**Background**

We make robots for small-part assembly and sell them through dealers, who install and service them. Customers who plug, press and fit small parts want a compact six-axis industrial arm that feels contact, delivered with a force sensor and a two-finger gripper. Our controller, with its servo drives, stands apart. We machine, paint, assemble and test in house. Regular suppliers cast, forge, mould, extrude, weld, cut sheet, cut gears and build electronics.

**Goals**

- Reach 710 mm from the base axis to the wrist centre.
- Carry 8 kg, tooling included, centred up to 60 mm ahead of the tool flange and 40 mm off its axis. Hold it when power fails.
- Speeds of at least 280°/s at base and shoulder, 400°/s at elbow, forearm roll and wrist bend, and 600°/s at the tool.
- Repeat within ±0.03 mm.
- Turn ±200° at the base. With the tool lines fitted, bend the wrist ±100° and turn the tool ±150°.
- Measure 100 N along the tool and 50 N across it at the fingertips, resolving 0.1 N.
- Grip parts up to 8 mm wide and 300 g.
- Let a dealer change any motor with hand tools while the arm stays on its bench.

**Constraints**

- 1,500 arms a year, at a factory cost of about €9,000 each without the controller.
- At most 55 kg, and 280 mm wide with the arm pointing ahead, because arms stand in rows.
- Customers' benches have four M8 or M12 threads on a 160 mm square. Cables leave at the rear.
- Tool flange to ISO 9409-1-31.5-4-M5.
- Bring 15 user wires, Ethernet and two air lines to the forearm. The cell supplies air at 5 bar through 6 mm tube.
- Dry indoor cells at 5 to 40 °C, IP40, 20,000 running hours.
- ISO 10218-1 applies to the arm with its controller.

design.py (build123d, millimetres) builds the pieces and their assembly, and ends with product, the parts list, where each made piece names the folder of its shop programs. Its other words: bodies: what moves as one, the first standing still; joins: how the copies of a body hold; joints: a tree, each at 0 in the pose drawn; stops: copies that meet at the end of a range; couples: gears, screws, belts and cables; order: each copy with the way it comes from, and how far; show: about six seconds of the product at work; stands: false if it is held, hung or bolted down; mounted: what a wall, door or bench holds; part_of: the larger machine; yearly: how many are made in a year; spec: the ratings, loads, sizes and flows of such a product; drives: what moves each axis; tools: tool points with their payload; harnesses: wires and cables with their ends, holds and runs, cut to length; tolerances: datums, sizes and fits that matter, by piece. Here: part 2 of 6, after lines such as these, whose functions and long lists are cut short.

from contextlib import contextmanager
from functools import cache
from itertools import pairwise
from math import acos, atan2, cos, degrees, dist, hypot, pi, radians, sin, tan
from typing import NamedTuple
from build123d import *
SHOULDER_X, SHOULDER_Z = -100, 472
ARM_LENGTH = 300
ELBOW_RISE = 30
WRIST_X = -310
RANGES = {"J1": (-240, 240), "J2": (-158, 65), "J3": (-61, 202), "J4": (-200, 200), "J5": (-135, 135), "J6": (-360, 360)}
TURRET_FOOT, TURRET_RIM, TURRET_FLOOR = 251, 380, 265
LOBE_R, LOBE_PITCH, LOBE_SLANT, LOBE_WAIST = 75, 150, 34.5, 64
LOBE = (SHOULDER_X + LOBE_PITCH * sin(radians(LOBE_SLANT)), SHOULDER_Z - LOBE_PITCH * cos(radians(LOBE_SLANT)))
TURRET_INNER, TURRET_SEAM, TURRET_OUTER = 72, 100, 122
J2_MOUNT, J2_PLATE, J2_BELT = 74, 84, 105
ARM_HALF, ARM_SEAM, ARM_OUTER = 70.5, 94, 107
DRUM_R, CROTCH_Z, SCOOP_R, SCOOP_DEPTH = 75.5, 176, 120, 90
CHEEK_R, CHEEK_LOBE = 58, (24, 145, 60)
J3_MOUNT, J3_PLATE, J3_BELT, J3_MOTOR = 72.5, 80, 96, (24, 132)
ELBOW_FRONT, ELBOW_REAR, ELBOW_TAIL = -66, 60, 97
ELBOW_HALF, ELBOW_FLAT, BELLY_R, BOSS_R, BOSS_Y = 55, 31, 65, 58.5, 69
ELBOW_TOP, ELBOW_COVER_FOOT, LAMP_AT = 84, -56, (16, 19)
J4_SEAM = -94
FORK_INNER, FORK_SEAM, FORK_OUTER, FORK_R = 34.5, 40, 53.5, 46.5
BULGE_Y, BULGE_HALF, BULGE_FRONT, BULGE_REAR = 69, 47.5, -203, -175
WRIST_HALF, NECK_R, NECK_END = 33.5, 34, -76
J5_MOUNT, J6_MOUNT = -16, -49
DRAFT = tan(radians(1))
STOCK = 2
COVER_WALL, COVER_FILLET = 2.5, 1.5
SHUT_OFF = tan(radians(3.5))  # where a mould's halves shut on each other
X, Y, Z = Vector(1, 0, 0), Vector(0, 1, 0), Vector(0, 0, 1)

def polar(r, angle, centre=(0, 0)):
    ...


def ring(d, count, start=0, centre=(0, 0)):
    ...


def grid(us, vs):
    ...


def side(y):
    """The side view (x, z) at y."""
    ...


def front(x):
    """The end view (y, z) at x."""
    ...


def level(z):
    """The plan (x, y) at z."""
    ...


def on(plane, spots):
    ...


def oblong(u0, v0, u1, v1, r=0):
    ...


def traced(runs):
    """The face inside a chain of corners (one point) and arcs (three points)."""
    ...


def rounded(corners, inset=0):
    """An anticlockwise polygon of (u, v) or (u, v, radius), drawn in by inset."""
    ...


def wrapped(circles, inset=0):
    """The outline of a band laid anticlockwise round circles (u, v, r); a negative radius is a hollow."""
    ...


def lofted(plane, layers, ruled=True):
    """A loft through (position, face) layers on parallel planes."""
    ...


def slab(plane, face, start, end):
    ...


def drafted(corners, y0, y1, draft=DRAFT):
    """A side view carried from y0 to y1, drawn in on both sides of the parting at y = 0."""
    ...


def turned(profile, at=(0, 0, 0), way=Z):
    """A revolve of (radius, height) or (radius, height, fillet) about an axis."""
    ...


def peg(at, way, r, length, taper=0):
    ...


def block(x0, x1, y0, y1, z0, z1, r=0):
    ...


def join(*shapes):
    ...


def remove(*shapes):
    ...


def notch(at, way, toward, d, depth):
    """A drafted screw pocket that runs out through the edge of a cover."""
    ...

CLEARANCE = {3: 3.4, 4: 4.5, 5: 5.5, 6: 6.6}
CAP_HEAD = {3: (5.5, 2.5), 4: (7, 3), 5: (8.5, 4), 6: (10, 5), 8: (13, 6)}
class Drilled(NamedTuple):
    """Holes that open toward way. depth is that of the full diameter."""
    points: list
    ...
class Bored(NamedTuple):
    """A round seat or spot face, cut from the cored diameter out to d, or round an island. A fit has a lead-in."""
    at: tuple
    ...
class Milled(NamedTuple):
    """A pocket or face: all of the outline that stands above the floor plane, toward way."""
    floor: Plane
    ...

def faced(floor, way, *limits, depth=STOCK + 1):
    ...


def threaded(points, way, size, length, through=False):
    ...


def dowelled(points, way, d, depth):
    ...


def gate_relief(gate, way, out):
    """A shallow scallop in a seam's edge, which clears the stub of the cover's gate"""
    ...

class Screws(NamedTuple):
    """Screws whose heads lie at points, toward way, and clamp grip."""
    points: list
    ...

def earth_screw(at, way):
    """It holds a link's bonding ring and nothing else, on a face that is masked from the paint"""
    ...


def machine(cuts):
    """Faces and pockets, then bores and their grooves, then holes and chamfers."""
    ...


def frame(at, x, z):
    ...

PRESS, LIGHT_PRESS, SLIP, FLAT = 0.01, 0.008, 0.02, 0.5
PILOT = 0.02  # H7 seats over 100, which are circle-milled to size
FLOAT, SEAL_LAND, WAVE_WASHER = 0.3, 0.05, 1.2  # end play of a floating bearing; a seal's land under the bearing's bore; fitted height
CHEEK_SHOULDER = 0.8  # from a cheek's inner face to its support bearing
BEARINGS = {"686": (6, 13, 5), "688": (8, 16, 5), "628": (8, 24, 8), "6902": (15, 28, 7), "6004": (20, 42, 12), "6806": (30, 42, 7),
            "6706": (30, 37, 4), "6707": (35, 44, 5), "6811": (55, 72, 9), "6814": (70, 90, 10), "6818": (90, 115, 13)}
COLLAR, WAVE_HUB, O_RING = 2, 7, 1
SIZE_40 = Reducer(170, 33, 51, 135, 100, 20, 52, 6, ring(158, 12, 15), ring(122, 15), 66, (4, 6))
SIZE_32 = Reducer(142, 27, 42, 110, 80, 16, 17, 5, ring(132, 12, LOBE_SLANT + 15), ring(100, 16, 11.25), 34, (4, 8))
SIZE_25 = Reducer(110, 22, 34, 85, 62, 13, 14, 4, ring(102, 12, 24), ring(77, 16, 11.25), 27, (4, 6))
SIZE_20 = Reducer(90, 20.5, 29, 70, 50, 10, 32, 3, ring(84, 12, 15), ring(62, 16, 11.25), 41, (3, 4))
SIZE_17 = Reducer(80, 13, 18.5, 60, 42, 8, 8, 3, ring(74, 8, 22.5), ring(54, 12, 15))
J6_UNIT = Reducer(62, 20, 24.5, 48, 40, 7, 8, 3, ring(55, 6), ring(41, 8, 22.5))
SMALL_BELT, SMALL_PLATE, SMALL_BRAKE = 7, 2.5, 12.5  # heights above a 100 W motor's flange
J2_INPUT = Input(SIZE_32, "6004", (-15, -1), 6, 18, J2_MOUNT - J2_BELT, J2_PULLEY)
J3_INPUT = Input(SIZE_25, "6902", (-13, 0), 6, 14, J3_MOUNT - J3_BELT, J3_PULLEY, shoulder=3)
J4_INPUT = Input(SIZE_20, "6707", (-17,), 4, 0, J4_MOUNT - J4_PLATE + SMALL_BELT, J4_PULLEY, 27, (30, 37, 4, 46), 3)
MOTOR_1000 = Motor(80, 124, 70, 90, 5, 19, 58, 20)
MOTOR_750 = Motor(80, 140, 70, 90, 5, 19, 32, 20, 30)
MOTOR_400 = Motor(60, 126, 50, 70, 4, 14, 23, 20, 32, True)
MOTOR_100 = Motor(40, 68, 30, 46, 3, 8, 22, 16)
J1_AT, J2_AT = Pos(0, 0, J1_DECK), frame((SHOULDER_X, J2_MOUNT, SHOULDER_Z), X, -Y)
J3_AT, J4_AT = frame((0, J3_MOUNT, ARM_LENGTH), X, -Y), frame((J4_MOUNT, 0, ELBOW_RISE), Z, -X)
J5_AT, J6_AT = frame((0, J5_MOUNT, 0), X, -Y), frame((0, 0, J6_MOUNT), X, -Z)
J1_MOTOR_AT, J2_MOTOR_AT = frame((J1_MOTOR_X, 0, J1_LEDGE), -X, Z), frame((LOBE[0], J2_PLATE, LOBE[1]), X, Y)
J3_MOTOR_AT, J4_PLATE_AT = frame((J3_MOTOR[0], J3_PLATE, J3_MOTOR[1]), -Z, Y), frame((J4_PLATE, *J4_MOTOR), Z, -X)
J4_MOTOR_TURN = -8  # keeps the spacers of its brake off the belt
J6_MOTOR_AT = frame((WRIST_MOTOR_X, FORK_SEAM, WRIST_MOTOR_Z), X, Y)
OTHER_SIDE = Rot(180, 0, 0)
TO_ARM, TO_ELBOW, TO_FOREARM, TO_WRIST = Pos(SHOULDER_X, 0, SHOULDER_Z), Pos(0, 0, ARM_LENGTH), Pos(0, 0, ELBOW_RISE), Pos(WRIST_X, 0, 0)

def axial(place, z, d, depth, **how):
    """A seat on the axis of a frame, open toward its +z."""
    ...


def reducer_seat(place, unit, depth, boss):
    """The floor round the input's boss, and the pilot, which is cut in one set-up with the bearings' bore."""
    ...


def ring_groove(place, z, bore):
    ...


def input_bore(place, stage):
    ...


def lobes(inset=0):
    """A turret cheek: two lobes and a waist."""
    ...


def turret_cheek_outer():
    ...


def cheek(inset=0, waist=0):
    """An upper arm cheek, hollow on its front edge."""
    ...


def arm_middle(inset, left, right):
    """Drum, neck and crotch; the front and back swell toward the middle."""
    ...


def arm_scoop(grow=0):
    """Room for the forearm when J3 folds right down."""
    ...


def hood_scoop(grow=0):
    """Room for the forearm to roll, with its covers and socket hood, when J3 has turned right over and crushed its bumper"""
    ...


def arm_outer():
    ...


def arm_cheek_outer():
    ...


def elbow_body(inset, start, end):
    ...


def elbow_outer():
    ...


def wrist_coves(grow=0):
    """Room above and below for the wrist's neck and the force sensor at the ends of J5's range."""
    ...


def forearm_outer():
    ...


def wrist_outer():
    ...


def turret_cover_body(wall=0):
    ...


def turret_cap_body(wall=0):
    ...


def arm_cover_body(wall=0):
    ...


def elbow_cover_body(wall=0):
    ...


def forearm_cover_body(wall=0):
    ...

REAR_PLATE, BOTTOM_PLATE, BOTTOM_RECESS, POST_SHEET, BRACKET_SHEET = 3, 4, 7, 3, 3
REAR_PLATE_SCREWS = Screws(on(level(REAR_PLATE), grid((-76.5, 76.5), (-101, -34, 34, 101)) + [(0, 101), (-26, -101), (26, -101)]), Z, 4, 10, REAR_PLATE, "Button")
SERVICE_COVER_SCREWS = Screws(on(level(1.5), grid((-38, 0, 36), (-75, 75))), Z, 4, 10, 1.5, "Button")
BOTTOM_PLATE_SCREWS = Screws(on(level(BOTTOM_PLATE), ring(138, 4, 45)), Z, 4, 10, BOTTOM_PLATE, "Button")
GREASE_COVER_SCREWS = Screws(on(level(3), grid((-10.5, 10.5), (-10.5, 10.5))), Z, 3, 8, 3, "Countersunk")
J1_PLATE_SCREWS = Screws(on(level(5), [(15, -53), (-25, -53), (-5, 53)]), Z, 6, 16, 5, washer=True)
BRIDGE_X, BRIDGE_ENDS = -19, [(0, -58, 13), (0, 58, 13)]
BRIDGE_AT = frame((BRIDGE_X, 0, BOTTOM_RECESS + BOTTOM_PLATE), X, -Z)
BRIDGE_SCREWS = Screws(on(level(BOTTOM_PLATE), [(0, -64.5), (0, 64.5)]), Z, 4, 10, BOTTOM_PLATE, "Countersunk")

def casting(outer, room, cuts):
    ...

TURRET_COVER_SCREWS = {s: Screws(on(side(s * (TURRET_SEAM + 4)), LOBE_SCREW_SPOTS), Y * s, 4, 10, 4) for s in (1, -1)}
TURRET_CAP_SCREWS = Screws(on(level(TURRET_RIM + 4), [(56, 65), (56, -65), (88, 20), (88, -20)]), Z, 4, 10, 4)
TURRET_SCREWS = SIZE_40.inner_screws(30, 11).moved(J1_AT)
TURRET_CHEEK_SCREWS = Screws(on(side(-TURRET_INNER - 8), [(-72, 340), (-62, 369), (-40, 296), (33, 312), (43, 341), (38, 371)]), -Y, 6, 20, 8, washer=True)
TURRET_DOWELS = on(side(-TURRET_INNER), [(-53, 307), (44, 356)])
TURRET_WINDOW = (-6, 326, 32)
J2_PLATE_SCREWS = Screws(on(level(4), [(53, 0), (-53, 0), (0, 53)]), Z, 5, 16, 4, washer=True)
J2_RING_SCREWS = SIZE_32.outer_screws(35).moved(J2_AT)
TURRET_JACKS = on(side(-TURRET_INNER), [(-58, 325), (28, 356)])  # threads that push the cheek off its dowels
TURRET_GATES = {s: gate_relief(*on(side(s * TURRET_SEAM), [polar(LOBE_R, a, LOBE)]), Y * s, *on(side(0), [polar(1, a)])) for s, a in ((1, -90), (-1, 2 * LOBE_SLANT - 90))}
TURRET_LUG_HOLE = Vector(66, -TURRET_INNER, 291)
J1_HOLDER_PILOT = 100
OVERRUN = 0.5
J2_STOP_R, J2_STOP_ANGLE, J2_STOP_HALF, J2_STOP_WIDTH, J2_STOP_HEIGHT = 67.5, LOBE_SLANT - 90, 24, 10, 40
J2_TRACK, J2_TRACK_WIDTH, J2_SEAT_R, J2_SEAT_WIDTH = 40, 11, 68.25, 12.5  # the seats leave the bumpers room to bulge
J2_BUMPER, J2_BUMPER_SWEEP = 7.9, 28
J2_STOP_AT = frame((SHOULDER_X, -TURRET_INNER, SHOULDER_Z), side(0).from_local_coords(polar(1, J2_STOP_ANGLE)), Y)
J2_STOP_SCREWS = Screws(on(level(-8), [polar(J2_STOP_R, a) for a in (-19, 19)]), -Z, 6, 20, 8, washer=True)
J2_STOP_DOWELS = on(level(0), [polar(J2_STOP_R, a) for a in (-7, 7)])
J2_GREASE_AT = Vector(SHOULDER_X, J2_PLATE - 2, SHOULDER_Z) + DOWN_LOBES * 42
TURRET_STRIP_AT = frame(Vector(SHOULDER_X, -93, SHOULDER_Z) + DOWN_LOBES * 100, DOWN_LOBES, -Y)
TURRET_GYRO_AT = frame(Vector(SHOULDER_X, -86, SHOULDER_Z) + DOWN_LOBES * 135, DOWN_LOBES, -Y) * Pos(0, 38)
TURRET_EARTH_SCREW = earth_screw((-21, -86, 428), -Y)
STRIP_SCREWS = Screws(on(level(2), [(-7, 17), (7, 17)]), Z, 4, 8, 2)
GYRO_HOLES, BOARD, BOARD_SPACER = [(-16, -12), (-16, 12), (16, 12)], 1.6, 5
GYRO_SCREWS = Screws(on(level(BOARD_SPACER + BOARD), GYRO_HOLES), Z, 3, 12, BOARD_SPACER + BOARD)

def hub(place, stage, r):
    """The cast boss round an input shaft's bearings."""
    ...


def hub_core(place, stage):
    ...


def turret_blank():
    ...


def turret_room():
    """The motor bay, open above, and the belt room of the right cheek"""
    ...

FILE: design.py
TURRET_CUTS = [
    faced(level(TURRET_FOOT), -Z, -100, -96, 96, 96), Bored((0, 0, TURRET_FOOT), -Z, SIZE_40.spline_d + PILOT, 6, cored=96, fit=True), TURRET_SCREWS.clear_from_behind(),
    Bored((0, 0, TURRET_FOOT + 6), -Z, J1_HOLDER_PILOT, 10.5, cored=96, fit=True), threaded([TURRET_LUG_HOLE], -Y, 5, 4),
    Bored((0, 0, TURRET_FLOOR + 3), Z, 134.5, 3, cored=100), TURRET_CAP_SCREWS.tapped(),
    faced(side(TURRET_SEAM), Y, -180, 268, 65, 552), TURRET_GATES[1], TURRET_COVER_SCREWS[1].tapped(), J2_RING_SCREWS.tapped_from_behind(8),
    Drilled(J2_PLATE_SCREWS.moved(J2_MOTOR_AT).below(4 - STOCK), Y, 18, STOCK, flat=True), J2_PLATE_SCREWS.moved(J2_MOTOR_AT).tapped(16.5), threaded([J2_GREASE_AT], Y, 6, 8 + STOCK, True),
    Bored((LOBE[0], -94, LOBE[1]), -Y, 2 * LOBE_R + 1, 94 - TURRET_INNER), Milled(side(-TURRET_INNER), -Y, rounded(oblong(-102, 322, 92, 392, 11)), 3),
    Milled(side(-TURRET_INNER), -Y, rounded(oblong(52, 268, 92, 350, 11)), 3), TURRET_CHEEK_SCREWS.tapped(10), dowelled(TURRET_DOWELS, -Y, 6, 7),
    *reducer_seat(J2_AT, SIZE_32, 2, 58), *input_bore(J2_AT, J2_INPUT),
]


def make_turret():
    return casting(turret_blank(), turret_room(), TURRET_CUTS)


def trunnion_core(at, r, length):
    """The harness's way through a trunnion, flared at both ends."""
    return turned([(0, -length), (r + 6, -length), (r, 6 - length, 8), (r, -4, 4), (r + 1.5, 0), (0, 0)], at, Y)


def trunnion_cuts(centre, face, bearing, limits):
    """A cheek's inner face, and on it the shoulder and seat of the support bearing."""
    d, _, width = BEARINGS[bearing]
    at = Vector(centre[0], face + CHEEK_SHOULDER + width, centre[1])
    plate = rounded(oblong(*limits, 11)) - Pos(*centre) * Face(Wire.make_circle(d / 2 + 3))
    return [Bored(at + Y * STOCK, Y, d + 12, STOCK, cored=d - 14), Milled(side(face), Y, plate.face(), 3),
            Bored(at, Y, d + 48, width + CHEEK_SHOULDER, island=d + 6), Bored(at, Y, d + 44, width, island=d + PRESS, fit=True)]


def earth_boss(screw):
    return peg(screw.below(-STOCK)[0], -screw.way, 5.5, 12, -2 * DRAFT)


@cache
def turret_cheek_blank():
    return turret_cheek_outer() + peg((SHOULDER_X, -TURRET_INNER, SHOULDER_Z), Y, 49.5, CHEEK_SHOULDER + 13 + STOCK, 2 * DRAFT)


@cache
def turret_cheek_room():
    """The cable room of the left cheek"""
    floor = -TURRET_INNER - 9
    with BuildPart() as room:
        add(lofted(side, [(floor, lobes(5.3)), (-TURRET_SEAM - STOCK, lobes(4.5))]))
        remove(block(-160, -98, -94, -60, 330, 393, 4))
        remove(*[peg(p, Y, 6.5, 30, -2 * DRAFT) for p in TURRET_COVER_SCREWS[-1].points])
        remove(*[peg(p - Y * STOCK, Y, 5, 20, -2 * DRAFT) for p in STRIP_SCREWS.moved(TURRET_STRIP_AT).below(2) + GYRO_SCREWS.moved(TURRET_GYRO_AT).below(GYRO_SCREWS.grip)])
        remove(earth_boss(TURRET_EARTH_SCREW))
        add(trunnion_core((SHOULDER_X, CHEEK_SHOULDER + 13 + STOCK - TURRET_INNER, SHOULDER_Z), 38, 26))
        add(peg((TURRET_WINDOW[0], floor - 1, TURRET_WINDOW[1]), Y, TURRET_WINDOW[2] + 1, 12, 3 * DRAFT))
    return room.part


def boss_cuts(screws):
    return [Drilled(screws.below(screws.grip - STOCK), screws.way, 12, STOCK, flat=True), screws.tapped()]


TURRET_CHEEK_CUTS = [
    faced(side(-TURRET_SEAM), -Y, -180, 268, 65, 552), TURRET_GATES[-1], TURRET_COVER_SCREWS[-1].tapped(), TURRET_CHEEK_SCREWS.spot(1),
    *boss_cuts(STRIP_SCREWS.moved(TURRET_STRIP_AT)), *boss_cuts(GYRO_SCREWS.moved(TURRET_GYRO_AT)), *boss_cuts(TURRET_EARTH_SCREW),
    *trunnion_cuts((SHOULDER_X, SHOULDER_Z), -TURRET_INNER, "6818", (-180, 268, 65, 552)), TURRET_CHEEK_SCREWS.clear_from_behind(),
    dowelled(TURRET_DOWELS + on(Plane(J2_STOP_AT), J2_STOP_DOWELS), Y, 6, 6), threaded(TURRET_JACKS, Y, 5, 9, True),
    J2_STOP_SCREWS.moved(J2_STOP_AT).spot(1), J2_STOP_SCREWS.moved(J2_STOP_AT).clear_from_behind(),
]


def make_turret_cheek():
    return casting(turret_cheek_blank(), turret_cheek_room(), TURRET_CHEEK_CUTS)


# ---------------------------------------------------------------- Upper arm

CHEEK_SLANT = degrees(atan2(CHEEK_LOBE[0], ARM_LENGTH - CHEEK_LOBE[1]))
CHEEK_SCREW_SPOTS = [polar(r - 5.5, CHEEK_SLANT + turn, (x, z)) for x, z, r, turns in ((0, ARM_LENGTH, CHEEK_R, (0, 180)), (*CHEEK_LOBE, (10, 168))) for turn in turns]
ARM_COVER_SCREWS = {s: Screws(on(side(s * (ARM_SEAM + 3.5)), CHEEK_SCREW_SPOTS), Y * s, 4, 10, 3.5) for s in (1, -1)}
ARM_GATES = {s: gate_relief((CHEEK_LOBE[0], s * ARM_SEAM, CHEEK_LOBE[1] - CHEEK_LOBE[2]), Y * s, -Z) for s in (1, -1)}
J2_IN_ARM = TO_ARM.inverse() * J2_AT
ARM_SCREWS = SIZE_32.inner_screws(30, 8).moved(J2_IN_ARM)
ARM_CHEEK_SCREWS = Screws(on(side(-ARM_HALF - 7), [(-19, 128), (-7, 110), (54, 109), (68, 128), (62, 162), (20, 165)]), -Y, 5, 20, 7, washer=True)
ARM_DOWELS = on(side(-ARM_HALF), [(-6, 149), (70, 145)])
ARM_WINDOW = oblong(4, 95, 43, 152, 16)
J3_PLATE_SCREWS = Screws(on(level(3), [(-42, -18), (-42, 24), (-4, 41)]), Z, 4, 12, 3, washer=True)
J3_RING_SCREWS = SIZE_25.outer_screws(30).moved(J3_AT)
DRUM_BOSS, J2_TRACK_BACK = 12, J2_TRACK + 4.5 - ARM_HALF
DRUM_POST_AT = frame((0, DRUM_BOSS, -9), -Z, -Y)
POST_SCREWS = Screws(on(level(POST_SHEET), [(13, -7), (13, 7)]), Z, 4, 10, POST_SHEET)
DOWN_CHEEK = Vector(sin(radians(CHEEK_SLANT)), 0, -cos(radians(CHEEK_SLANT)))
ARM_STRIP_AT = frame(Vector(0, -84, ARM_LENGTH) + DOWN_CHEEK * 95, DOWN_CHEEK, -Y)
ARM_JACKS = on(side(-ARM_HALF), [(-17, 141), (55, 140)])
J3_BUMPER_R, J3_BUMPER, J3_BUMPER_HALF, J3_BUMPER_BOSS = 66.5, 15.5, 5.5, 12.5
J3_BUMPER_AT = frame((0, -ARM_HALF, ARM_LENGTH), DOWN_CHEEK, Y)
J3_BUMPER_SCREW = Screws([Vector(J3_BUMPER_R, 0, 4)], Z, 8, 16, 4).moved(J3_BUMPER_AT)
ARM_EARTH_SCREW = earth_screw((-12, -84, 186), -Y)
J3_GREASE_AT = Vector(0, J3_PLATE - 1, ARM_LENGTH) + DOWN_CHEEK * 39
DRUM_PLUG_WAY = Vector(-sin(radians(13)), 0, -cos(radians(13)))
DRUM_PLUG_AT = DRUM_PLUG_WAY * (DRUM_R + 0.9) - Y * 20


@cache
def arm_blank():
    return arm_outer() + hub(J3_AT, J3_INPUT, 20)


@cache
def arm_room():
    """Drum and neck, the bay of the J2 reducer and the belt room of the right cheek"""
    spline = J2_MOUNT - SIZE_32.width
    with BuildPart() as middle:
        add(arm_middle(5, 5 - ARM_HALF, ARM_HALF - 5))
        remove(arm_scoop(5), hood_scoop(5))
        remove(turned([(0, DRUM_BOSS - STOCK), (29, DRUM_BOSS - STOCK), (30, spline - 8 - STOCK), (76, spline - 8 - STOCK), (76, 80), (0, 80)], way=Y))
        remove(turned([(0, -80), (79, -80), (79, J2_TRACK_BACK, 4), (57.5, J2_TRACK_BACK, 4), (56.5, -52), (0, -52)], way=Y))
        remove(*[peg(p, Y, 7, 13) for p in ARM_CHEEK_SCREWS.below(7) + ARM_DOWELS])
    with BuildPart() as room:
        add(lofted(side, [(J3_PLATE - 1, cheek(4.6, 1)), (ARM_SEAM + STOCK, cheek(4.2))]))
        remove(hub(J3_AT, J3_INPUT, 20), *[peg(p, -Y, 6, 30) for p in ARM_COVER_SCREWS[1].points])
        remove(*[peg(p, -Y, 6.5, 10) for p in J3_PLATE_SCREWS.moved(J3_MOTOR_AT).below(3 - STOCK)])
        join(hub_core(J3_AT, J3_INPUT), J3_MOTOR_AT * slab(level, rounded(oblong(-32.5, -32, 32.5, 32, 9)), -18, 3), middle.part)
        add(J3_MOTOR_AT * slab(level, rounded(oblong(20, -16, 37.5, 10, 3)), -18, 3))  # passes the motor's lead outlets
        join(peg((0, -50, 0), -Y, 53, ARM_HALF + STOCK - 50), slab(side, rounded(ARM_WINDOW), -55, -ARM_HALF - STOCK))
        track = arc_band(J2_STOP_R, J2_TRACK_WIDTH - 2 * STOCK, J2_BUMPER_ANGLES[0] - J2_BUMPER_SWEEP, J2_BUMPER_ANGLES[1] + J2_BUMPER_SWEEP)
        add(slab(side, track, J2_TRACK - STOCK - ARM_HALF, -ARM_HALF - STOCK))
        add(turned([(0, spline - 6), (18, spline - 6), (19, spline + STOCK), (53, spline + STOCK), (53, spline + 6), (69.5, spline + 6), (70, ARM_HALF), (0, ARM_HALF)], way=Y))
    return room.part


def stop_outline(radii, bumpers, centre_r, d):
    """An arc whose ends are hollowed to bumpers d across, which touch it at these two angles."""
    lip = 0.7 * degrees(d / 2 / centre_r)
    angles = (bumpers[0] + lip, sum(bumpers) / 2, bumpers[1] - lip)
    arc = traced([[polar(radii[1], a) for a in angles], [polar(radii[0], a) for a in angles[::-1]]])
    return (arc - [Pos(*polar(centre_r, a)) * Face(Wire.make_circle(d / 2)) for a in bumpers]).face()


def arc_band(r, width, start, end, round_ends=(True, True)):
    """A band along an arc; each end is a half circle about its angle, or square."""
    half, angles = width / 2, (start, (start + end) / 2, end)
    first, last = ([[polar(half, a + turn + k * 90, polar(r, a)) for k in range(3)]] * wanted for a, turn, wanted in zip((start, end), (180, 0), round_ends))
    return traced([[polar(r + half, a) for a in angles], *last, [polar(r - half, a) for a in angles[::-1]], *first])


J2_BUMPER_ANGLES = [J2_STOP_ANGLE + end + s * (J2_STOP_HALF + OVERRUN) for end, s in zip(RANGES["J2"], (-1, 1))]


def j2_stop_groove():
    """The track of the J2 stop in the drum's left face, with a bumper's seat at each end"""
    start, end = J2_BUMPER_ANGLES
    seats = [arc_band(J2_SEAT_R, J2_SEAT_WIDTH, *span) for span in ((start - J2_BUMPER_SWEEP, start), (end, end + J2_BUMPER_SWEEP))]
    return [Milled(side(J2_TRACK - ARM_HALF), -Y, outline, J2_TRACK) for outline in (arc_band(J2_STOP_R, J2_TRACK_WIDTH, start - 5, end + 5), *seats)]


def output_bay(reducer, mouth, spline, wall, boss):
    """The bay in which a reducer's circular spline is bolted, open to the right, and the seat of its bolts, open to the left."""
    seat, play = 2 * hypot(*reducer.inner[0]) + 10, PILOT if reducer.spline_d > 100 else SLIP
    return [Bored((0, mouth, 0), Y, reducer.d + 1.5, mouth - spline - 4, cored=reducer.spline_d - 4), Bored((0, spline + 4, 0), Y, reducer.spline_d + play, 4, fit=True),
            Bored((0, spline, 0), Y, reducer.hub_d + 6, WAVE_HUB + 1), Bored((0, spline - wall - STOCK, 0), -Y, seat, STOCK, island=boss)]


DRUM_SEAT = ARM_HALF - TURRET_INNER + CHEEK_SHOULDER + 13 + WAVE_WASHER  # depth of the support bearing's bore
ARM_CUTS = [
    faced(side(ARM_SEAM), Y, -64, 80, 90, 364), ARM_GATES[1], ARM_COVER_SCREWS[1].tapped(), J3_RING_SCREWS.tapped_from_behind(6.5),
    Drilled(J3_PLATE_SCREWS.moved(J3_MOTOR_AT).below(3 - STOCK), Y, 14, STOCK, flat=True), J3_PLATE_SCREWS.moved(J3_MOTOR_AT).tapped(9.5), threaded([J3_GREASE_AT], Y, 6, 6.5 + STOCK, True),
    faced(side(-ARM_HALF), -Y, -80, -80, 88, 180), Bored((0, -ARM_HALF, 0), -Y, 115 + PILOT, DRUM_SEAT, cored=106, fit=True),
    Bored((0, DRUM_SEAT - ARM_HALF, 0), -Y, 111, 20 - DRUM_SEAT, cored=106),
    *output_bay(SIZE_32, ARM_HALF, J2_MOUNT - SIZE_32.width, 8, 62), ARM_SCREWS.clear_from_behind(),
    Bored((0, DRUM_BOSS - STOCK, 0), -Y, 64, STOCK), POST_SCREWS.moved(DRUM_POST_AT).tapped(),
    *j2_stop_groove(), ARM_CHEEK_SCREWS.tapped(13), dowelled(ARM_DOWELS, -Y, 6, 7),
    *reducer_seat(J3_AT, SIZE_25, 2, 42), *input_bore(J3_AT, J3_INPUT), threaded([DRUM_PLUG_AT], DRUM_PLUG_WAY, 8, 5, True),
]


def make_upper_arm():
    return casting(arm_blank(), arm_room(), ARM_CUTS)


@cache
def arm_cheek_blank():
    return arm_cheek_outer() + peg((0, -ARM_HALF, ARM_LENGTH), Y, 39.5, 10 + CHEEK_SHOULDER + STOCK, 2 * DRAFT)


@cache
def arm_cheek_room():
    """The cable room of the left cheek"""
    floor = -ARM_HALF - 8
    with BuildPart() as room:
        add(lofted(side, [(floor, cheek(4.8, 1)), (-ARM_SEAM - STOCK, cheek(4.2))]))
        remove(*[peg(p, Y, 6, 30, -2 * DRAFT) for p in ARM_COVER_SCREWS[-1].points])
        remove(*[peg(p - Y * STOCK, Y, 5, 20, -2 * DRAFT) for p in STRIP_SCREWS.moved(ARM_STRIP_AT).below(2)])
        remove(peg(J3_BUMPER_SCREW.below(J3_BUMPER_SCREW.grip + J3_BUMPER_BOSS)[0], Y, 9, 10, -0.4))
        remove(earth_boss(ARM_EARTH_SCREW))
        add(trunnion_core((0, 10 + CHEEK_SHOULDER + STOCK - ARM_HALF, ARM_LENGTH), 29, 22))
        add(lofted(side, [(floor - 1, rounded(ARM_WINDOW, -0.5)), (STOCK - ARM_HALF, rounded(ARM_WINDOW))]))
    return room.part


ARM_CHEEK_CUTS = [
    faced(side(-ARM_SEAM), -Y, -64, 80, 90, 364), ARM_GATES[-1], ARM_COVER_SCREWS[-1].tapped(), ARM_CHEEK_SCREWS.spot(1), *boss_cuts(STRIP_SCREWS.moved(ARM_STRIP_AT)),
    *trunnion_cuts((0, ARM_LENGTH), -ARM_HALF, "6814", (-64, 80, 90, 364)), ARM_CHEEK_SCREWS.clear_from_behind(), dowelled(ARM_DOWELS, Y, 6, 5.2),
    J3_BUMPER_SCREW.tapped(J3_BUMPER_BOSS), threaded(ARM_JACKS, Y, 5, 8, True), *boss_cuts(ARM_EARTH_SCREW),
]


def make_arm_cheek():
    return casting(arm_cheek_blank(), arm_cheek_room(), ARM_CHEEK_CUTS)


# ---------------------------------------------------------------- Elbow

ELBOW_SCREWS = SIZE_25.inner_screws(25, 7, washer=True).moved(TO_ELBOW.inverse() * J3_AT)
ELBOW_COVER_SCREWS = Screws(on(front(ELBOW_REAR + 4), [(30, 76), (-30, 76), (45, -47), (-45, -47)]), X, 4, 10, 4)
LID_AT = Pos(-25, 0, ELBOW_TOP + 1)
LID_SCREWS = Screws(on(level(1.5), grid((-19, 19), (-19, 19))), Z, 3, 6, 1.5, "Button")
J4_RING_SCREWS = SIZE_20.outer_screws(25).moved(J4_AT)
J4_HOUSING_AT = frame((ELBOW_FRONT, 0, ELBOW_RISE), -Y, -X)
J4_HOUSING_SCREWS = Screws(on(level(14), ring(113, 4, 45)), Z, 3, 20, 14)
BULKHEAD, J4_POST = -56, 31
BELLY_WEB, BELLY_WEB_SPAN = 14, (180, 302)  # joins the J3 reducer's boss to the belly wherever the core between them would be under 5 thick
J4_PLATE_SCREWS = Screws(on(level(0), [(1.5, 28), (16, -28)]), -Z, 4, 12, SMALL_PLATE, washer=True)
J4_POST_FEET = J4_PLATE_SCREWS.moved(J4_PLATE_AT).below(SMALL_PLATE + J4_POST)
HANGER_AT = frame((21, -26, 77), Y, -Z)
HANGER_SCREWS = Screws(on(level(-7), [(11, -8), (11, 8)]), -Z, 4, 12, 7, washer=True)
J3_STOP_R, J3_STOP_Y = (BOSS_R - 0.5, 70), (-BOSS_Y, -58)
J3_BUMPER_ANGLES = [270 + CHEEK_SLANT + turn for turn in (RANGES["J3"][1] + OVERRUN - 360, RANGES["J3"][0] - OVERRUN)]
J3_STOP_ANGLE = sum(J3_BUMPER_ANGLES) / 2
J3_STOP_AT = Rot(0, -J3_STOP_ANGLE, 0)
J3_STOP_SCREWS = Screws(on(front(57), [(sum(J3_STOP_Y) / 2, z) for z in (-31, 31)]), X, 4, 16, 10)
J3_STOP_DOWELS = on(front(J3_STOP_R[0]), [(sum(J3_STOP_Y) / 2, z) for z in (-10, 0, 10)])  # 17 kN press them with 150 MPa
ELBOW_EARTH_SCREW = earth_screw((ELBOW_REAR, 28, -47), X)


@cache
def elbow_room():
    """The J4 motor bay, open behind, and the bay of the J3 reducer"""
    spline = J3_MOUNT - SIZE_25.width
    with BuildPart() as room:
        add(elbow_body(4.5, BULKHEAD, ELBOW_REAR + STOCK))
        remove(turned([(0, 26), (20, 26), (21, spline - 7 - STOCK), (60, spline - 7 - STOCK), (60, 80), (0, 80)], way=Y))
        remove(slab(side, arc_band(BELLY_R, BELLY_WEB, *BELLY_WEB_SPAN, (False, False)), spline - 7 - STOCK, BOSS_Y))
        remove(hub(J4_AT, J4_INPUT, 27), *[peg(p, -X, 6, 18) for p in ELBOW_COVER_SCREWS.points], block(4, 38, -25, -6, 77, 90))
        remove(peg(ELBOW_EARTH_SCREW.points[0] + X * 4 - Z * 3, -X, 7.5, 18))
        join(hub_core(J4_AT, J4_INPUT), slab(level, rounded(oblong(-40, -14, -10, 14, 5)), 70, ELBOW_TOP + 3))
        add(turned([(0, -BOSS_Y - STOCK), (41.5, -BOSS_Y - STOCK), (41.5, -54), (52, -53, 2), (53, -45), (0, -45)], way=Y))
        add(turned([(0, spline + STOCK), (40.5, spline + STOCK), (40.5, spline + 6), (53.5, spline + 6), (54, BOSS_Y + STOCK), (0, BOSS_Y + STOCK)], way=Y))
    return room.part


@cache
def elbow_blank():
    return elbow_outer() + drafted(oblong(-50, 80, 0, ELBOW_TOP + 3), -24, 24)

ELBOW_CUTS = [
    faced(side(BOSS_Y), Y, -62, -62, 62, 62), faced(side(-BOSS_Y), -Y, -62, -62, 62, 62),
    Bored((0, -BOSS_Y, 0), -Y, 90 + SLIP, 10.5, cored=83, fit=True), Bored((0, 10.5 - BOSS_Y, 0), -Y, 87.5, 6, cored=83),
    Bored((0, -BOSS_Y, 0), -Y, 160, BOSS_Y + J3_STOP_Y[1], island=2 * J3_STOP_R[0]),
    *output_bay(SIZE_25, BOSS_Y, J3_MOUNT - SIZE_25.width, 7, 44), ELBOW_SCREWS.clear_from_behind(),
    faced(front(ELBOW_REAR), X, -58, -62, 58, 88), gate_relief((ELBOW_REAR, 0, ELBOW_COVER_FOOT), X, -Z), ELBOW_COVER_SCREWS.tapped(), ELBOW_EARTH_SCREW.tapped(),
    faced(front(ELBOW_FRONT), -X, -58, -30, 58, 88), axial(J4_AT, 2, SIZE_20.d + SLIP, 2, cored=36, fit=True), *input_bore(J4_AT, J4_INPUT)[1:], J4_RING_SCREWS.tapped(),
    J4_HOUSING_SCREWS.moved(J4_HOUSING_AT).tapped(), Drilled([p + X * STOCK for p in J4_POST_FEET], X, 12.5, STOCK, flat=True),
    threaded([(ELBOW_FRONT, p.Y, p.Z) for p in J4_POST_FEET], -X, 4, BULKHEAD - ELBOW_FRONT, True),
    dowelled([(J3_STOP_AT * Pos(p)).position for p in J3_STOP_DOWELS], Plane(J3_STOP_AT).x_dir, 6, 7),
    Drilled(J3_STOP_SCREWS.moved(J3_STOP_AT).below(J3_STOP_SCREWS.grip - 4), Plane(J3_STOP_AT).x_dir, 5, 4, flat=True), J3_STOP_SCREWS.moved(J3_STOP_AT).tapped(),
    faced(level(ELBOW_TOP + 1), Z, -54, -28, 4, 28), LID_SCREWS.moved(LID_AT).tapped(5.5),
    Drilled([(*LAMP_AT, ELBOW_TOP + 1)], Z, 18, 1, flat=True), threaded([(*LAMP_AT, ELBOW_TOP)], Z, 10, 4.5, True),
    HANGER_SCREWS.moved(HANGER_AT).spot(1), HANGER_SCREWS.moved(HANGER_AT).clear(),
]


def make_elbow():
    return casting(elbow_blank(), elbow_room(), ELBOW_CUTS)


# ---------------------------------------------------------------- Forearm and wrist

FOREARM_FACE, FOREARM_DISC, FOREARM_PILOT = -100, -107, 72
FORK_WEB = -235  # the web behind the fork is cast 15 thick, and feeds the thick corners at the fork's root
FOREARM_SCREWS = Screws(on(front(FOREARM_DISC), [polar(46, a + turn) for turn in (0, 180) for a in (-18, -6, 6, 18)]), -X, 4, 16, 7)
FOREARM_COVER_SPOTS = [(WRIST_X - 41.5, 0)] + grid((WRIST_X, -228, -108), (-41.5, 41.5))
FOREARM_COVER_SCREWS = Screws(on(side(FORK_SEAM + 4.5), FOREARM_COVER_SPOTS), Y, 3, 10, 4.5)
CAP_AT = frame((WRIST_X, FORK_SEAM, 0), X, Y)
CAP_FLANGE, CAP_SPIGOT, CAP_D = 2.5, 45, 64
J6_CAP_SCREWS = Screws(on(level(CAP_FLANGE), ring(54, 6, 30)), Z, 3, 8, CAP_FLANGE, "Countersunk")  # flush under the belts
J5_CAP_SCREWS = Screws(on(level(CAP_FLANGE), SIZE_17.inner), Z, 3, 16, CAP_FLANGE + FORK_SEAM - FORK_INNER, "Countersunk")
WRIST_PLATE_SCREWS = Screws(on(level(SMALL_PLATE), [(-28, 0), (28, 0)]), Z, 3, 8, SMALL_PLATE, "Button")
USER_Z = -27
SOCKET_BRACKET_AT = frame((BULGE_FRONT - 0.6, FORK_SEAM, USER_Z), -X, Y)
SOCKET_BRACKET_SCREWS = Screws(on(level(BRACKET_SHEET), [(12, -7), (12, 7)]), Z, 3, 8, BRACKET_SHEET, "Button")
FOREARM_TIE_AT = frame((-133, -FORK_SEAM, -8.5), -Z, Y) * Pos(0, 0, -2)
FOREARM_TIE_SCREWS = Screws(on(level(0), [(13, -6), (13, 6)]), -Z, 3, 8, 2, "Button")
HOOD_AT = Pos(-132, 0, ELBOW_HALF)
NETWORK_BOSS, NETWORK_HOLE = Vector(-4, 0, 0), 16  # the plug on the socket's lead passes the hole
HOOD_SCREWS = Screws(on(level(5), [(0, -17), (0, 17)]), Z, 3, 10, 5)
AIR_SPOTS = [(-157, -25), (-157, 25)]
SADDLE_SCREW = Screws([Z * 2], Z, 3, 6, 2, "Countersunk")
FOREARM_SADDLE_AT = Pos(-194, 22, 54) * Rot(0, 0, 90)
FOREARM_EARTH_SCREW = earth_screw((-116, -FORK_SEAM, -32), -Y)


@cache
def forearm_blank():
    return forearm_outer() + turned([(0, 0), (51, 0), (51, 9), (0, 10)], (FOREARM_FACE + STOCK, 0, 0), -X)


@cache
def forearm_room():
    """The bay of the wrist motors, with a window for each and one for the harness on each side"""
    def section(high):
        return rounded([(FORK_WEB, -16, 3), (-220, -30, 3), (-220, -40, 3), (-196, -high, 8), (FOREARM_DISC, -high, 4), (FOREARM_DISC, high, 4), (-196, high, 8), (-220, 40, 3), (-220, 30, 3), (FORK_WEB, 16, 3)])

    with BuildPart() as room:
        add(lofted(side, [(-FORK_INNER, section(46)), (-30, section(50.5)), (30, section(50.5)), (FORK_INNER, section(46))]))
        remove(*wrist_coves(4.5))
        for place in (Pos(), OTHER_SIDE):
            add(place * J6_MOTOR_AT * slab(level, rounded(oblong(-22.5, -21, 22.5, 21, 5)), -10, STOCK))
            add(place * slab(side, rounded(oblong(-180, -33, -135, -5, 5)), 30, FORK_SEAM + STOCK))
        join(slab(side, rounded(oblong(-149, -34, -112, 34, 8)), 30, FORK_SEAM + STOCK), slab(side, rounded(oblong(-149, -13, -112, 34, 4)), -30, -FORK_SEAM - STOCK))
        add(peg((FOREARM_DISC - 2, 0, 0), X, FOREARM_PILOT / 2 - STOCK, J4_SEAM + 3 - FOREARM_DISC))
    return room.part


def fork_side_cuts(place):
    outline = rounded([(-366, -56, 11), (-80, -56, 11), (-80, -29, 11), (FOREARM_DISC, -29), (FOREARM_DISC, 29), (-80, 29, 11), (-80, 56, 11), (-366, 56, 11)])
    floor = Plane(place * side(FORK_SEAM).location)
    gate = gate_relief(*on(floor, [(BULGE_FRONT, -BULGE_HALF)]), -floor.z_dir, -floor.y_dir)
    return [Milled(floor, -floor.z_dir, outline, 12), gate, axial(place * CAP_AT, 0, CAP_SPIGOT, 8, fit=True), FOREARM_COVER_SCREWS.moved(place).tapped(8.5),
            WRIST_PLATE_SCREWS.moved(place * J6_MOTOR_AT).tapped(5.5), SOCKET_BRACKET_SCREWS.moved(place * SOCKET_BRACKET_AT).tapped(5.5)]


FOREARM_CUTS = [
    *fork_side_cuts(Pos()), J6_CAP_SCREWS.moved(CAP_AT).tapped(5.5),
    *fork_side_cuts(OTHER_SIDE), J5_CAP_SCREWS.moved(OTHER_SIDE * CAP_AT).clear(7.5, CAP_FLANGE), FOREARM_TIE_SCREWS.moved(FOREARM_TIE_AT).tapped(5.5),
    faced(front(J4_SEAM - 1.5), X, -54, -58, 54, 58), Bored((J4_SEAM - 1.5, 0, 0), X, 104, J4_SEAM - 1.5 - FOREARM_FACE, cored=68),
    Bored((FOREARM_FACE, 0, 0), X, FOREARM_PILOT, 7.5, cored=68, fit=True), FOREARM_SCREWS.clear_from_behind(),
    Milled(level(-49), Z, rounded(oblong(-380, -FORK_INNER, -248, FORK_INNER, 11)), 98),
    faced(level(ELBOW_HALF), Z, -168, -36, -118, 36, depth=1), HOOD_SCREWS.moved(HOOD_AT).tapped(4.5), Bored(HOOD_AT.position + NETWORK_BOSS, Z, NETWORK_HOLE, 5),
    threaded(on(level(ELBOW_HALF), AIR_SPOTS), Z, 10, 4.5, True), FOREARM_EARTH_SCREW.tapped(5.5),
    Drilled([FOREARM_SADDLE_AT.position + Z * 2], Z, 15, 2, flat=True), SADDLE_SCREW.moved(FOREARM_SADDLE_AT).tapped(7),
]


def make_forearm():
    return casting(forearm_blank(), forearm_room(), FOREARM_CUTS)


J5_RING_SCREWS = SIZE_17.outer_screws(20).moved(J5_AT)
J6_RING_SCREWS = J6_UNIT.outer_screws(25).moved(J6_AT)
J6_SEATS, J6_GROOVE = (-21, -10.5), -2.5  # of the J6 shaft's bearings and their ring, from the reducer's face


@cache
def wrist_room():
    """The cored pockets of the two reducers and the mitre gears"""
    h = WRIST_HALF + STOCK
    with BuildPart() as room:
        add(turned([(0, -h), (38.5, -h), (37.5, J5_MOUNT - STOCK, 2), (12, J5_MOUNT - STOCK), (11, -24), (0, -24)], way=Y))
        add(turned([(0, -10), (13, -10, 2), (14.5, h), (0, h)], way=Y))
        add(turned([(0, NECK_END - STOCK), (29, NECK_END - STOCK), (28.5, J6_MOUNT - STOCK, 2), (9.5, J6_MOUNT - STOCK), (9, 4, 2), (0, 4)]))
    return room.part


WRIST_CUTS = [
    faced(side(-WRIST_HALF), -Y, -50, -80, 50, 50), axial(J5_AT, 17.5, SIZE_17.d + SLIP, 11.5, fit=True), axial(J5_AT, 6, SIZE_17.d + SLIP, 6, island=20),
    axial(J5_AT, 6, 13 + SLIP / 2, 5 + FLOAT, fit=True), axial(J5_AT, 1 - FLOAT, 10.5, 1), J5_RING_SCREWS.tapped(),
    faced(side(WRIST_HALF), Y, -50, -80, 50, 50), Bored((0, WRIST_HALF, 0), Y, 42 - LIGHT_PRESS, 7, cored=28, fit=True), Bored((0, WRIST_HALF - 7, 0), Y, 38, 1, cored=28),
    Bored((0, WRIST_HALF - 8, 0), Y, 32, 20.5),
    faced(level(NECK_END), -Z, -37, -37, 37, 37), axial(J6_AT, J6_MOUNT - NECK_END, J6_UNIT.d + SLIP, J6_MOUNT - NECK_END, fit=True), axial(J6_AT, 0, 24 - LIGHT_PRESS, 21, fit=True),
    axial(J6_AT, -21, 22.2, 23), ring_groove(J6_AT, J6_GROOVE, 24), J6_RING_SCREWS.tapped(), threaded(on(front(-44.7), [(-6, -35), (6, -35)]), -X, 3, 4),
]


def make_wrist_housing():
    return casting(wrist_outer(), wrist_room(), WRIST_CUTS)


# ---------------------------------------------------------------- Moulded covers: each is an outer body less the room under it

FOREARM_WALL = 2


def cover_bodies(outer, room, screws, towards, openings=()):
    """Sinks a pocket for each screw into the cover's edge, and leaves a boss round it."""
    d = CAP_HEAD[screws.size][0] + 2
    feet = screws.below(screws.grip + 1)
    with BuildPart() as outside:
        add(outer)
        remove(*[notch(point, screws.way, toward, d, 30) for point, toward in zip(screws.points, towards)])
    with BuildPart() as inside:
        add(room)
        remove(*[notch(foot, screws.way, toward, d + 3, 35) for foot, toward in zip(feet, towards)])
        join(*[peg(foot + screws.way, screws.way, CLEARANCE[screws.size] / 2 + 0.1, screws.grip, DRAFT) for foot in feet], *[opening & outside.part for opening in openings])
    return outside.part, inside.part


def moulding(outer, room):
    with BuildPart() as piece:
        add(outer)
        remove(room)
    return piece.part


def turret_cover_bodies():
    towards = on(side(0), [polar(1, LOBE_SLANT + turn) for turn in (0, 180, 0, 180)])
    return cover_bodies(turret_cover_body(), turret_cover_body(COVER_WALL), TURRET_COVER_SCREWS[1], towards)


def make_turret_cover():
    return moulding(*turret_cover_bodies())


def turret_cap_bodies():
    x = LOBE[0]
    motor = slab(side, rounded([(x - 38, TURRET_RIM - 1), (x + 38, TURRET_RIM - 1), (x + 26, 391), (x - 26, 391)]), 64, 75)
    return cover_bodies(turret_cap_body(), turret_cap_body(COVER_WALL), TURRET_CAP_SCREWS, [Y, -Y, X, X], [motor])


def make_turret_cap():
    return moulding(*turret_cap_bodies())


def arm_cover_bodies():
    towards = on(side(0), [polar(1, CHEEK_SLANT + turn) for turn in (0, 180, 10, 168)])
    return cover_bodies(arm_cover_body(), arm_cover_body(COVER_WALL), ARM_COVER_SCREWS[1], towards)


def make_right_arm_cover():
    return moulding(*arm_cover_bodies())


def make_left_arm_cover():
    return mirror(make_right_arm_cover(), Plane.XZ)


def elbow_cover_bodies():
    towards = [Y + Z, Z - Y, Y - Z, -Y - Z]
    return cover_bodies(elbow_cover_body(), elbow_cover_body(COVER_WALL), ELBOW_COVER_SCREWS, towards)


def make_elbow_cover():
    return moulding(*elbow_cover_bodies())


def forearm_cover_bodies():
    def socket_bay(wall, r=0):
        """It takes a D-sub hood of shell E, 31 x 15 x 40, and the 6 mm that unplug it."""
        back, floor = BULGE_FRONT - 0.2 + wall, 47 - wall
        plan = rounded([(-267, 54.4 - wall), (wall / 2 - 260, 49.3 - wall, 4 * r), (back, floor, 1.5 * r), (back + SHUT_OFF * (80 - floor), 80), (-267, 80)])
        bay = slab(level, plan, -60, 0) & slab(front, rounded([(40, -60), (80, -60), (80, wall - 9.8), (40, wall - 11.4)]), -290, -190)
        return fillet([e for e in bay.faces().sort_by(Axis.Z)[-1].edges() if e.center().Y < 79 and e.center().X > -266], r) if r else bay

    with BuildPart() as room:
        add(forearm_cover_body(FOREARM_WALL))
        remove(socket_bay(FOREARM_WALL))
        fillet(room.edges(Select.NEW), FOREARM_WALL / 2)
    openings = [peg((FOREARM_DISC - 1, 0, 0), X, 51.6, 20), drafted(oblong(-214.5, USER_Z - 16.5, -199, USER_Z + 16.4), 41, 50), drafted(oblong(-206, USER_Z - 11.3, -196, USER_Z + 11.3), 41, 64.4)]
    return cover_bodies(forearm_cover_body() - socket_bay(0, FOREARM_WALL / 2), room.part, FOREARM_COVER_SCREWS, [-X] + [-Z, Z] * 3, openings)


def make_forearm_cover():
    return moulding(*forearm_cover_bodies())


# ---------------------------------------------------------------- Moulded bumpers

BUMPER_DRAFT = tan(radians(0.5))
J2_BUMPER_HEIGHT, J3_BUMPER_HEIGHT = J2_TRACK - 0.5, 12


def make_j2_bumper():
    """It is parted at half height, so that it fits either end of the track, where its round end lies in that of its seat."""
    half, sweep = J2_BUMPER_HEIGHT / 2, J2_BUMPER_SWEEP
    layers = [(z, BUMPER_DRAFT * abs(z)) for z in (-half, 0, half)]
    with BuildPart() as piece:
        add(lofted(level, [(z, arc_band(J2_SEAT_R, J2_BUMPER - 2 * inset, degrees(inset / J2_SEAT_R), sweep + 10, (False, False))) for z, inset in layers]))
        add(lofted(level, [(z, arc_band(J2_SEAT_R, J2_SEAT_WIDTH - 2 * inset, -10, sweep)) for z, inset in layers]), mode=Mode.INTERSECT)
    return piece.part


def make_j3_bumper():
    """It is pressed over the stop screw's head and spacer."""
    with BuildPart() as piece:
        add(lofted(level, [(z, arc_band(J3_BUMPER_R, J3_BUMPER - 2 * BUMPER_DRAFT * z, -J3_BUMPER_HALF, J3_BUMPER_HALF)) for z in (0, J3_BUMPER_HEIGHT)]))
        remove(peg((J3_BUMPER_R, 0, 0), Z, CAP_HEAD[8][0] / 2 - 0.05, J3_BUMPER_HEIGHT, BUMPER_DRAFT))
    return piece.part


# ---------------------------------------------------------------- Sheet metal

BELT_TAKE_UP = 3
ROUND_SOCKETS = {"Power socket": ((-52, -10.5), 25), "Signal socket": ((-52, -49.5), 25), "Release socket": ((-52, -83), 12)}  # place and thread
SOCKET_FLAT = 1  # on each thread and in its hole, against turning
D_SUB_CUT_OUT, RJ45_CUT_OUT = (20.5, 11.4), (15.5, 13.5)  # IEC 60807 shell E; a panel jack to IEC 60603-7
REAR_SOCKETS = {"user": (55, -84), "sensor": (55, -65), "net": (55, -44)}
REAR_UNIONS = [(57, -22), (57, 1)]
SOCKET_FLANGE = 3
SOCKET_SCREWS = Screws(on(level(SOCKET_FLANGE), [(-12.5, 0), (12.5, 0)]), Z, 3, 6, SOCKET_FLANGE, "Button")  # as on D-sub shell E
JACK_POSTS = SOCKET_SCREWS._replace(head="Jack")
SOCKET_AT = frame((BRACKET_SHEET, 0, 17.5), Y, X)
BATTERY_AT, BRAKE_SUPPLY_AT, CONVERTER_AT = (frame((u, v, 0), X, -Z) for u, v in ((38, 70), (-42, 78), (-42, 48)))
BATTERY_HOLES = grid((-26, 26), (-17, 17))
BATTERY_SCREWS = Screws(on(level(BOARD_SPACER + BOARD), BATTERY_HOLES), Z, 3, 10, BOARD_SPACER + BOARD)
MODULE_SCREWS = Screws(on(level(3), [(-22, 0), (22, 0)]), Z, 3, 6, 3)
EARTH_STUDS, EARTH_LAND = [(-30, 22), (-6, 22)], 0.3  # the inlet's earth and the strap to the base, each on a bare spot face
CLINCH = {3: (4.2, 6.3, 1.5), 4: (5.4, 7.9, 2)}  # shank, body and height of the self-clinching nuts
BASE_STRIP_SCREWS = STRIP_SCREWS._replace(length=16, grip=12, washer=True)
BASE_STRIP_AT = frame((BRIDGE_X + 17, 0, BOTTOM_RECESS + BOTTOM_PLATE + 10), Y, Z)
DRUM_POST, STRIP_TIE = 40, 22
ELBOW_GYRO_AT = frame((2, 0, 24), Y, X)
BRAKE_POSTS, BRAKE_POST = [polar(42, a) for a in (70, 180, 290)], 30
BRAKE_PLATE_SCREWS = Screws(on(level(4), BRAKE_POSTS), Z, 4, 20, 4)
J1_BRAKE_SCREWS = Screws(on(level(24), ring(56, 3)), Z, 4, 25, 20)
J1_SLEEVE_SCREWS = Screws(on(level(7), ring(65, 4, 45)), Z, 3, 6, 2, "Button")
J4_HOLDER_SCREWS = Screws(on(level(1.5), ring(48, 4)), Z, 3, 6, 1.5)


def spots(screws):
    return [(point.X, point.Y) for point in screws.points]


def pierce(centres, d):
    with Locations(*centres):
        Circle(d / 2, mode=Mode.SUBTRACT)


def screw_holes(screws):
    pierce(spots(screws), CLEARANCE[screws.size])


def motor_seat(motor, screws, pull, turn=0):
    """The motor's pilot and bolt holes, and slots along the pull of its belt."""
    pierce([(0, 0)], motor.pilot + 0.3)
    pierce(ring(motor.circle, 4, 45 + turn), CLEARANCE[motor.bolt])
    with Locations(*spots(screws)):
        SlotCenterToCenter(BELT_TAKE_UP, CLEARANCE[screws.size], rotation=pull, mode=Mode.SUBTRACT)


REAR_PLATE_CUTS = [*[SOCKET_SCREWS.moved(Pos(*spot, REAR_PLATE)).tapped(REAR_PLATE) for spot in REAR_SOCKETS.values()], BATTERY_SCREWS.moved(BATTERY_AT).tapped(REAR_PLATE),
                   *[MODULE_SCREWS.moved(place).tapped(REAR_PLATE) for place in (BRAKE_SUPPLY_AT, CONVERTER_AT)], Drilled(on(level(REAR_PLATE), EARTH_STUDS), Z, 4, REAR_PLATE + 0.5),
                   Drilled(on(level(0), EARTH_STUDS), -Z, 14, EARTH_LAND, flat=True)]


def make_connector_plate():
    with BuildPart() as piece:
        with BuildSketch():
            RectangleRounded(168, 221, 4)
            screw_holes(REAR_PLATE_SCREWS)
            for centre, d in ROUND_SOCKETS.values():
                corner = degrees(acos(1 - SOCKET_FLAT / (d / 2 + 0.2)))
                add(traced([[polar(d / 2 + 0.2, a, centre) for a in (corner, 180, -corner)]]), mode=Mode.SUBTRACT)
            pierce(REAR_UNIONS, 12.4)
            for use, centre in REAR_SOCKETS.items():
                with Locations(centre):
                    RectangleRounded(*(D_SUB_CUT_OUT if use == "user" else RJ45_CUT_OUT), 1, mode=Mode.SUBTRACT)
        extrude(amount=REAR_PLATE)
        machine(REAR_PLATE_CUTS)
    return piece.part


def make_service_cover():
    with BuildPart() as piece:
        with BuildSketch():
            RectangleRounded(94, 164, 6)
            screw_holes(SERVICE_COVER_SCREWS)
        extrude(amount=1.5)
    return piece.part


def make_bottom_plate():
    with BuildPart() as piece:
        with BuildSketch():
            Circle(75.5)
            screw_holes(BOTTOM_PLATE_SCREWS)
        extrude(amount=BOTTOM_PLATE)
    return piece.part


BRIDGE_CUTS = [BASE_STRIP_SCREWS.moved(BRIDGE_AT.inverse() * BASE_STRIP_AT).tapped(BOTTOM_PLATE), BRIDGE_SCREWS.clear()]


def make_cable_bridge():
    """It carries the base's cable strip, and leaves a hand room beside it until the bottom plate goes on"""
    with BuildPart() as piece:
        extrude(wrapped(BRIDGE_ENDS), amount=BOTTOM_PLATE, dir=Z)
        machine(BRIDGE_CUTS)
    return piece.part


GREASE_COVER_CUTS = [GREASE_COVER_SCREWS.clear()]


def make_grease_cover():
    with BuildPart() as piece:
        with BuildSketch():
            RectangleRounded(32, 32, 4)
        extrude(amount=3)
        machine(GREASE_COVER_CUTS)
    return piece.part


def make_elbow_lid():
    with BuildPart() as piece:
        with BuildSketch():
            RectangleRounded(48, 47, 4)
            screw_holes(LID_SCREWS)
        extrude(amount=1.5)
    return piece.part


J1_PLATE_CUTS = [threaded(on(level(5), BRAKE_POSTS), Z, 4, 5, True)]


def make_j1_motor_plate():
    with BuildPart() as piece:
        with BuildSketch():
            add(rounded([(-49, -40, 5), (-35, -62, 5), (26, -62, 5), (42, -40, 5), (42, 40, 5), (8, 62, 5), (-18, 62, 5), (-49, 40, 5)]))
            motor_seat(MOTOR_1000, J1_PLATE_SCREWS, 0)
        extrude(amount=5)
        machine(J1_PLATE_CUTS)
    return piece.part


BRAKE_PLATE_CUTS = [J1_BRAKE_SCREWS.tapped(4)]


def make_j1_brake_plate():
    with BuildPart() as piece:
        with BuildSketch():
            add(wrapped([(0, 0, 34), (*BRAKE_POSTS[0], 6.5), (0, 0, 34), (*BRAKE_POSTS[1], 6.5), (0, 0, 34), (*BRAKE_POSTS[2], 6.5)]))
            pierce([(0, 0)], 32)
            screw_holes(BRAKE_PLATE_SCREWS)
        extrude(amount=4)
        machine(BRAKE_PLATE_CUTS)
    return piece.part


def make_j2_motor_plate():
    with BuildPart() as piece:
        with BuildSketch():
            Circle(61)
            motor_seat(MOTOR_750, J2_PLATE_SCREWS, 90 - LOBE_SLANT)
        extrude(amount=4)
    return piece.part


J3_BELT_SLANT = degrees(atan2(J3_MOTOR[0], ARM_LENGTH - J3_MOTOR[1]))


def make_j3_motor_plate():
    with BuildPart() as piece:
        with BuildSketch():
            add(rounded([(-50, -31, 6), (30, -31, 6), (30, 31, 6), (3, 47, 5), (-11, 47, 5), (-50, 31, 6)]))
            motor_seat(MOTOR_400, J3_PLATE_SCREWS, -J3_BELT_SLANT)
        extrude(amount=3)
    return piece.part


SMALL_MOTOR_SCREWS = Screws(on(level(SMALL_PLATE), MOTOR_100.holes[1::2]), Z, 3, 8, SMALL_PLATE, "Countersunk")  # flush under the belt
J4_BRAKE_TURN = Rot(0, 0, 90)
J4_PLATE_CUTS, WRIST_PLATE_CUTS = [SMALL_MOTOR_SCREWS.moved(Rot(0, 0, J4_MOTOR_TURN) * J4_BRAKE_TURN).clear()], [SMALL_MOTOR_SCREWS.clear()]


def make_j4_motor_plate():
    """With its two aluminium posts it leads the motor's heat to the elbow, at about 2 K/W."""
    with BuildPart() as piece:
        with BuildSketch():
            add(rounded([(-23.5, -21, 3), (10, -34, 4), (23.5, -34, 4), (23.5, 21, 3), (10, 34, 4), (-2, 34, 4), (-23.5, 21, 3)]))
            motor_seat(MOTOR_100, J4_PLATE_SCREWS, 15, J4_MOTOR_TURN)
        extrude(amount=SMALL_PLATE)
        machine(J4_PLATE_CUTS)
    return piece.part


def make_wrist_motor_plate():
    with BuildPart() as piece:
        with BuildSketch():
            RectangleRounded(68, 42, 5)
            motor_seat(MOTOR_100, WRIST_PLATE_SCREWS, 0)
        extrude(amount=SMALL_PLATE)
        machine(WRIST_PLATE_CUTS)
    return piece.part


def make_j4_sleeve_holder():
    with BuildPart() as piece:
        with BuildSketch():
            Circle(27.5)
            pierce([(0, 0)], 28)
            screw_holes(J4_HOLDER_SCREWS)
        extrude(amount=1.5)
    return piece.part
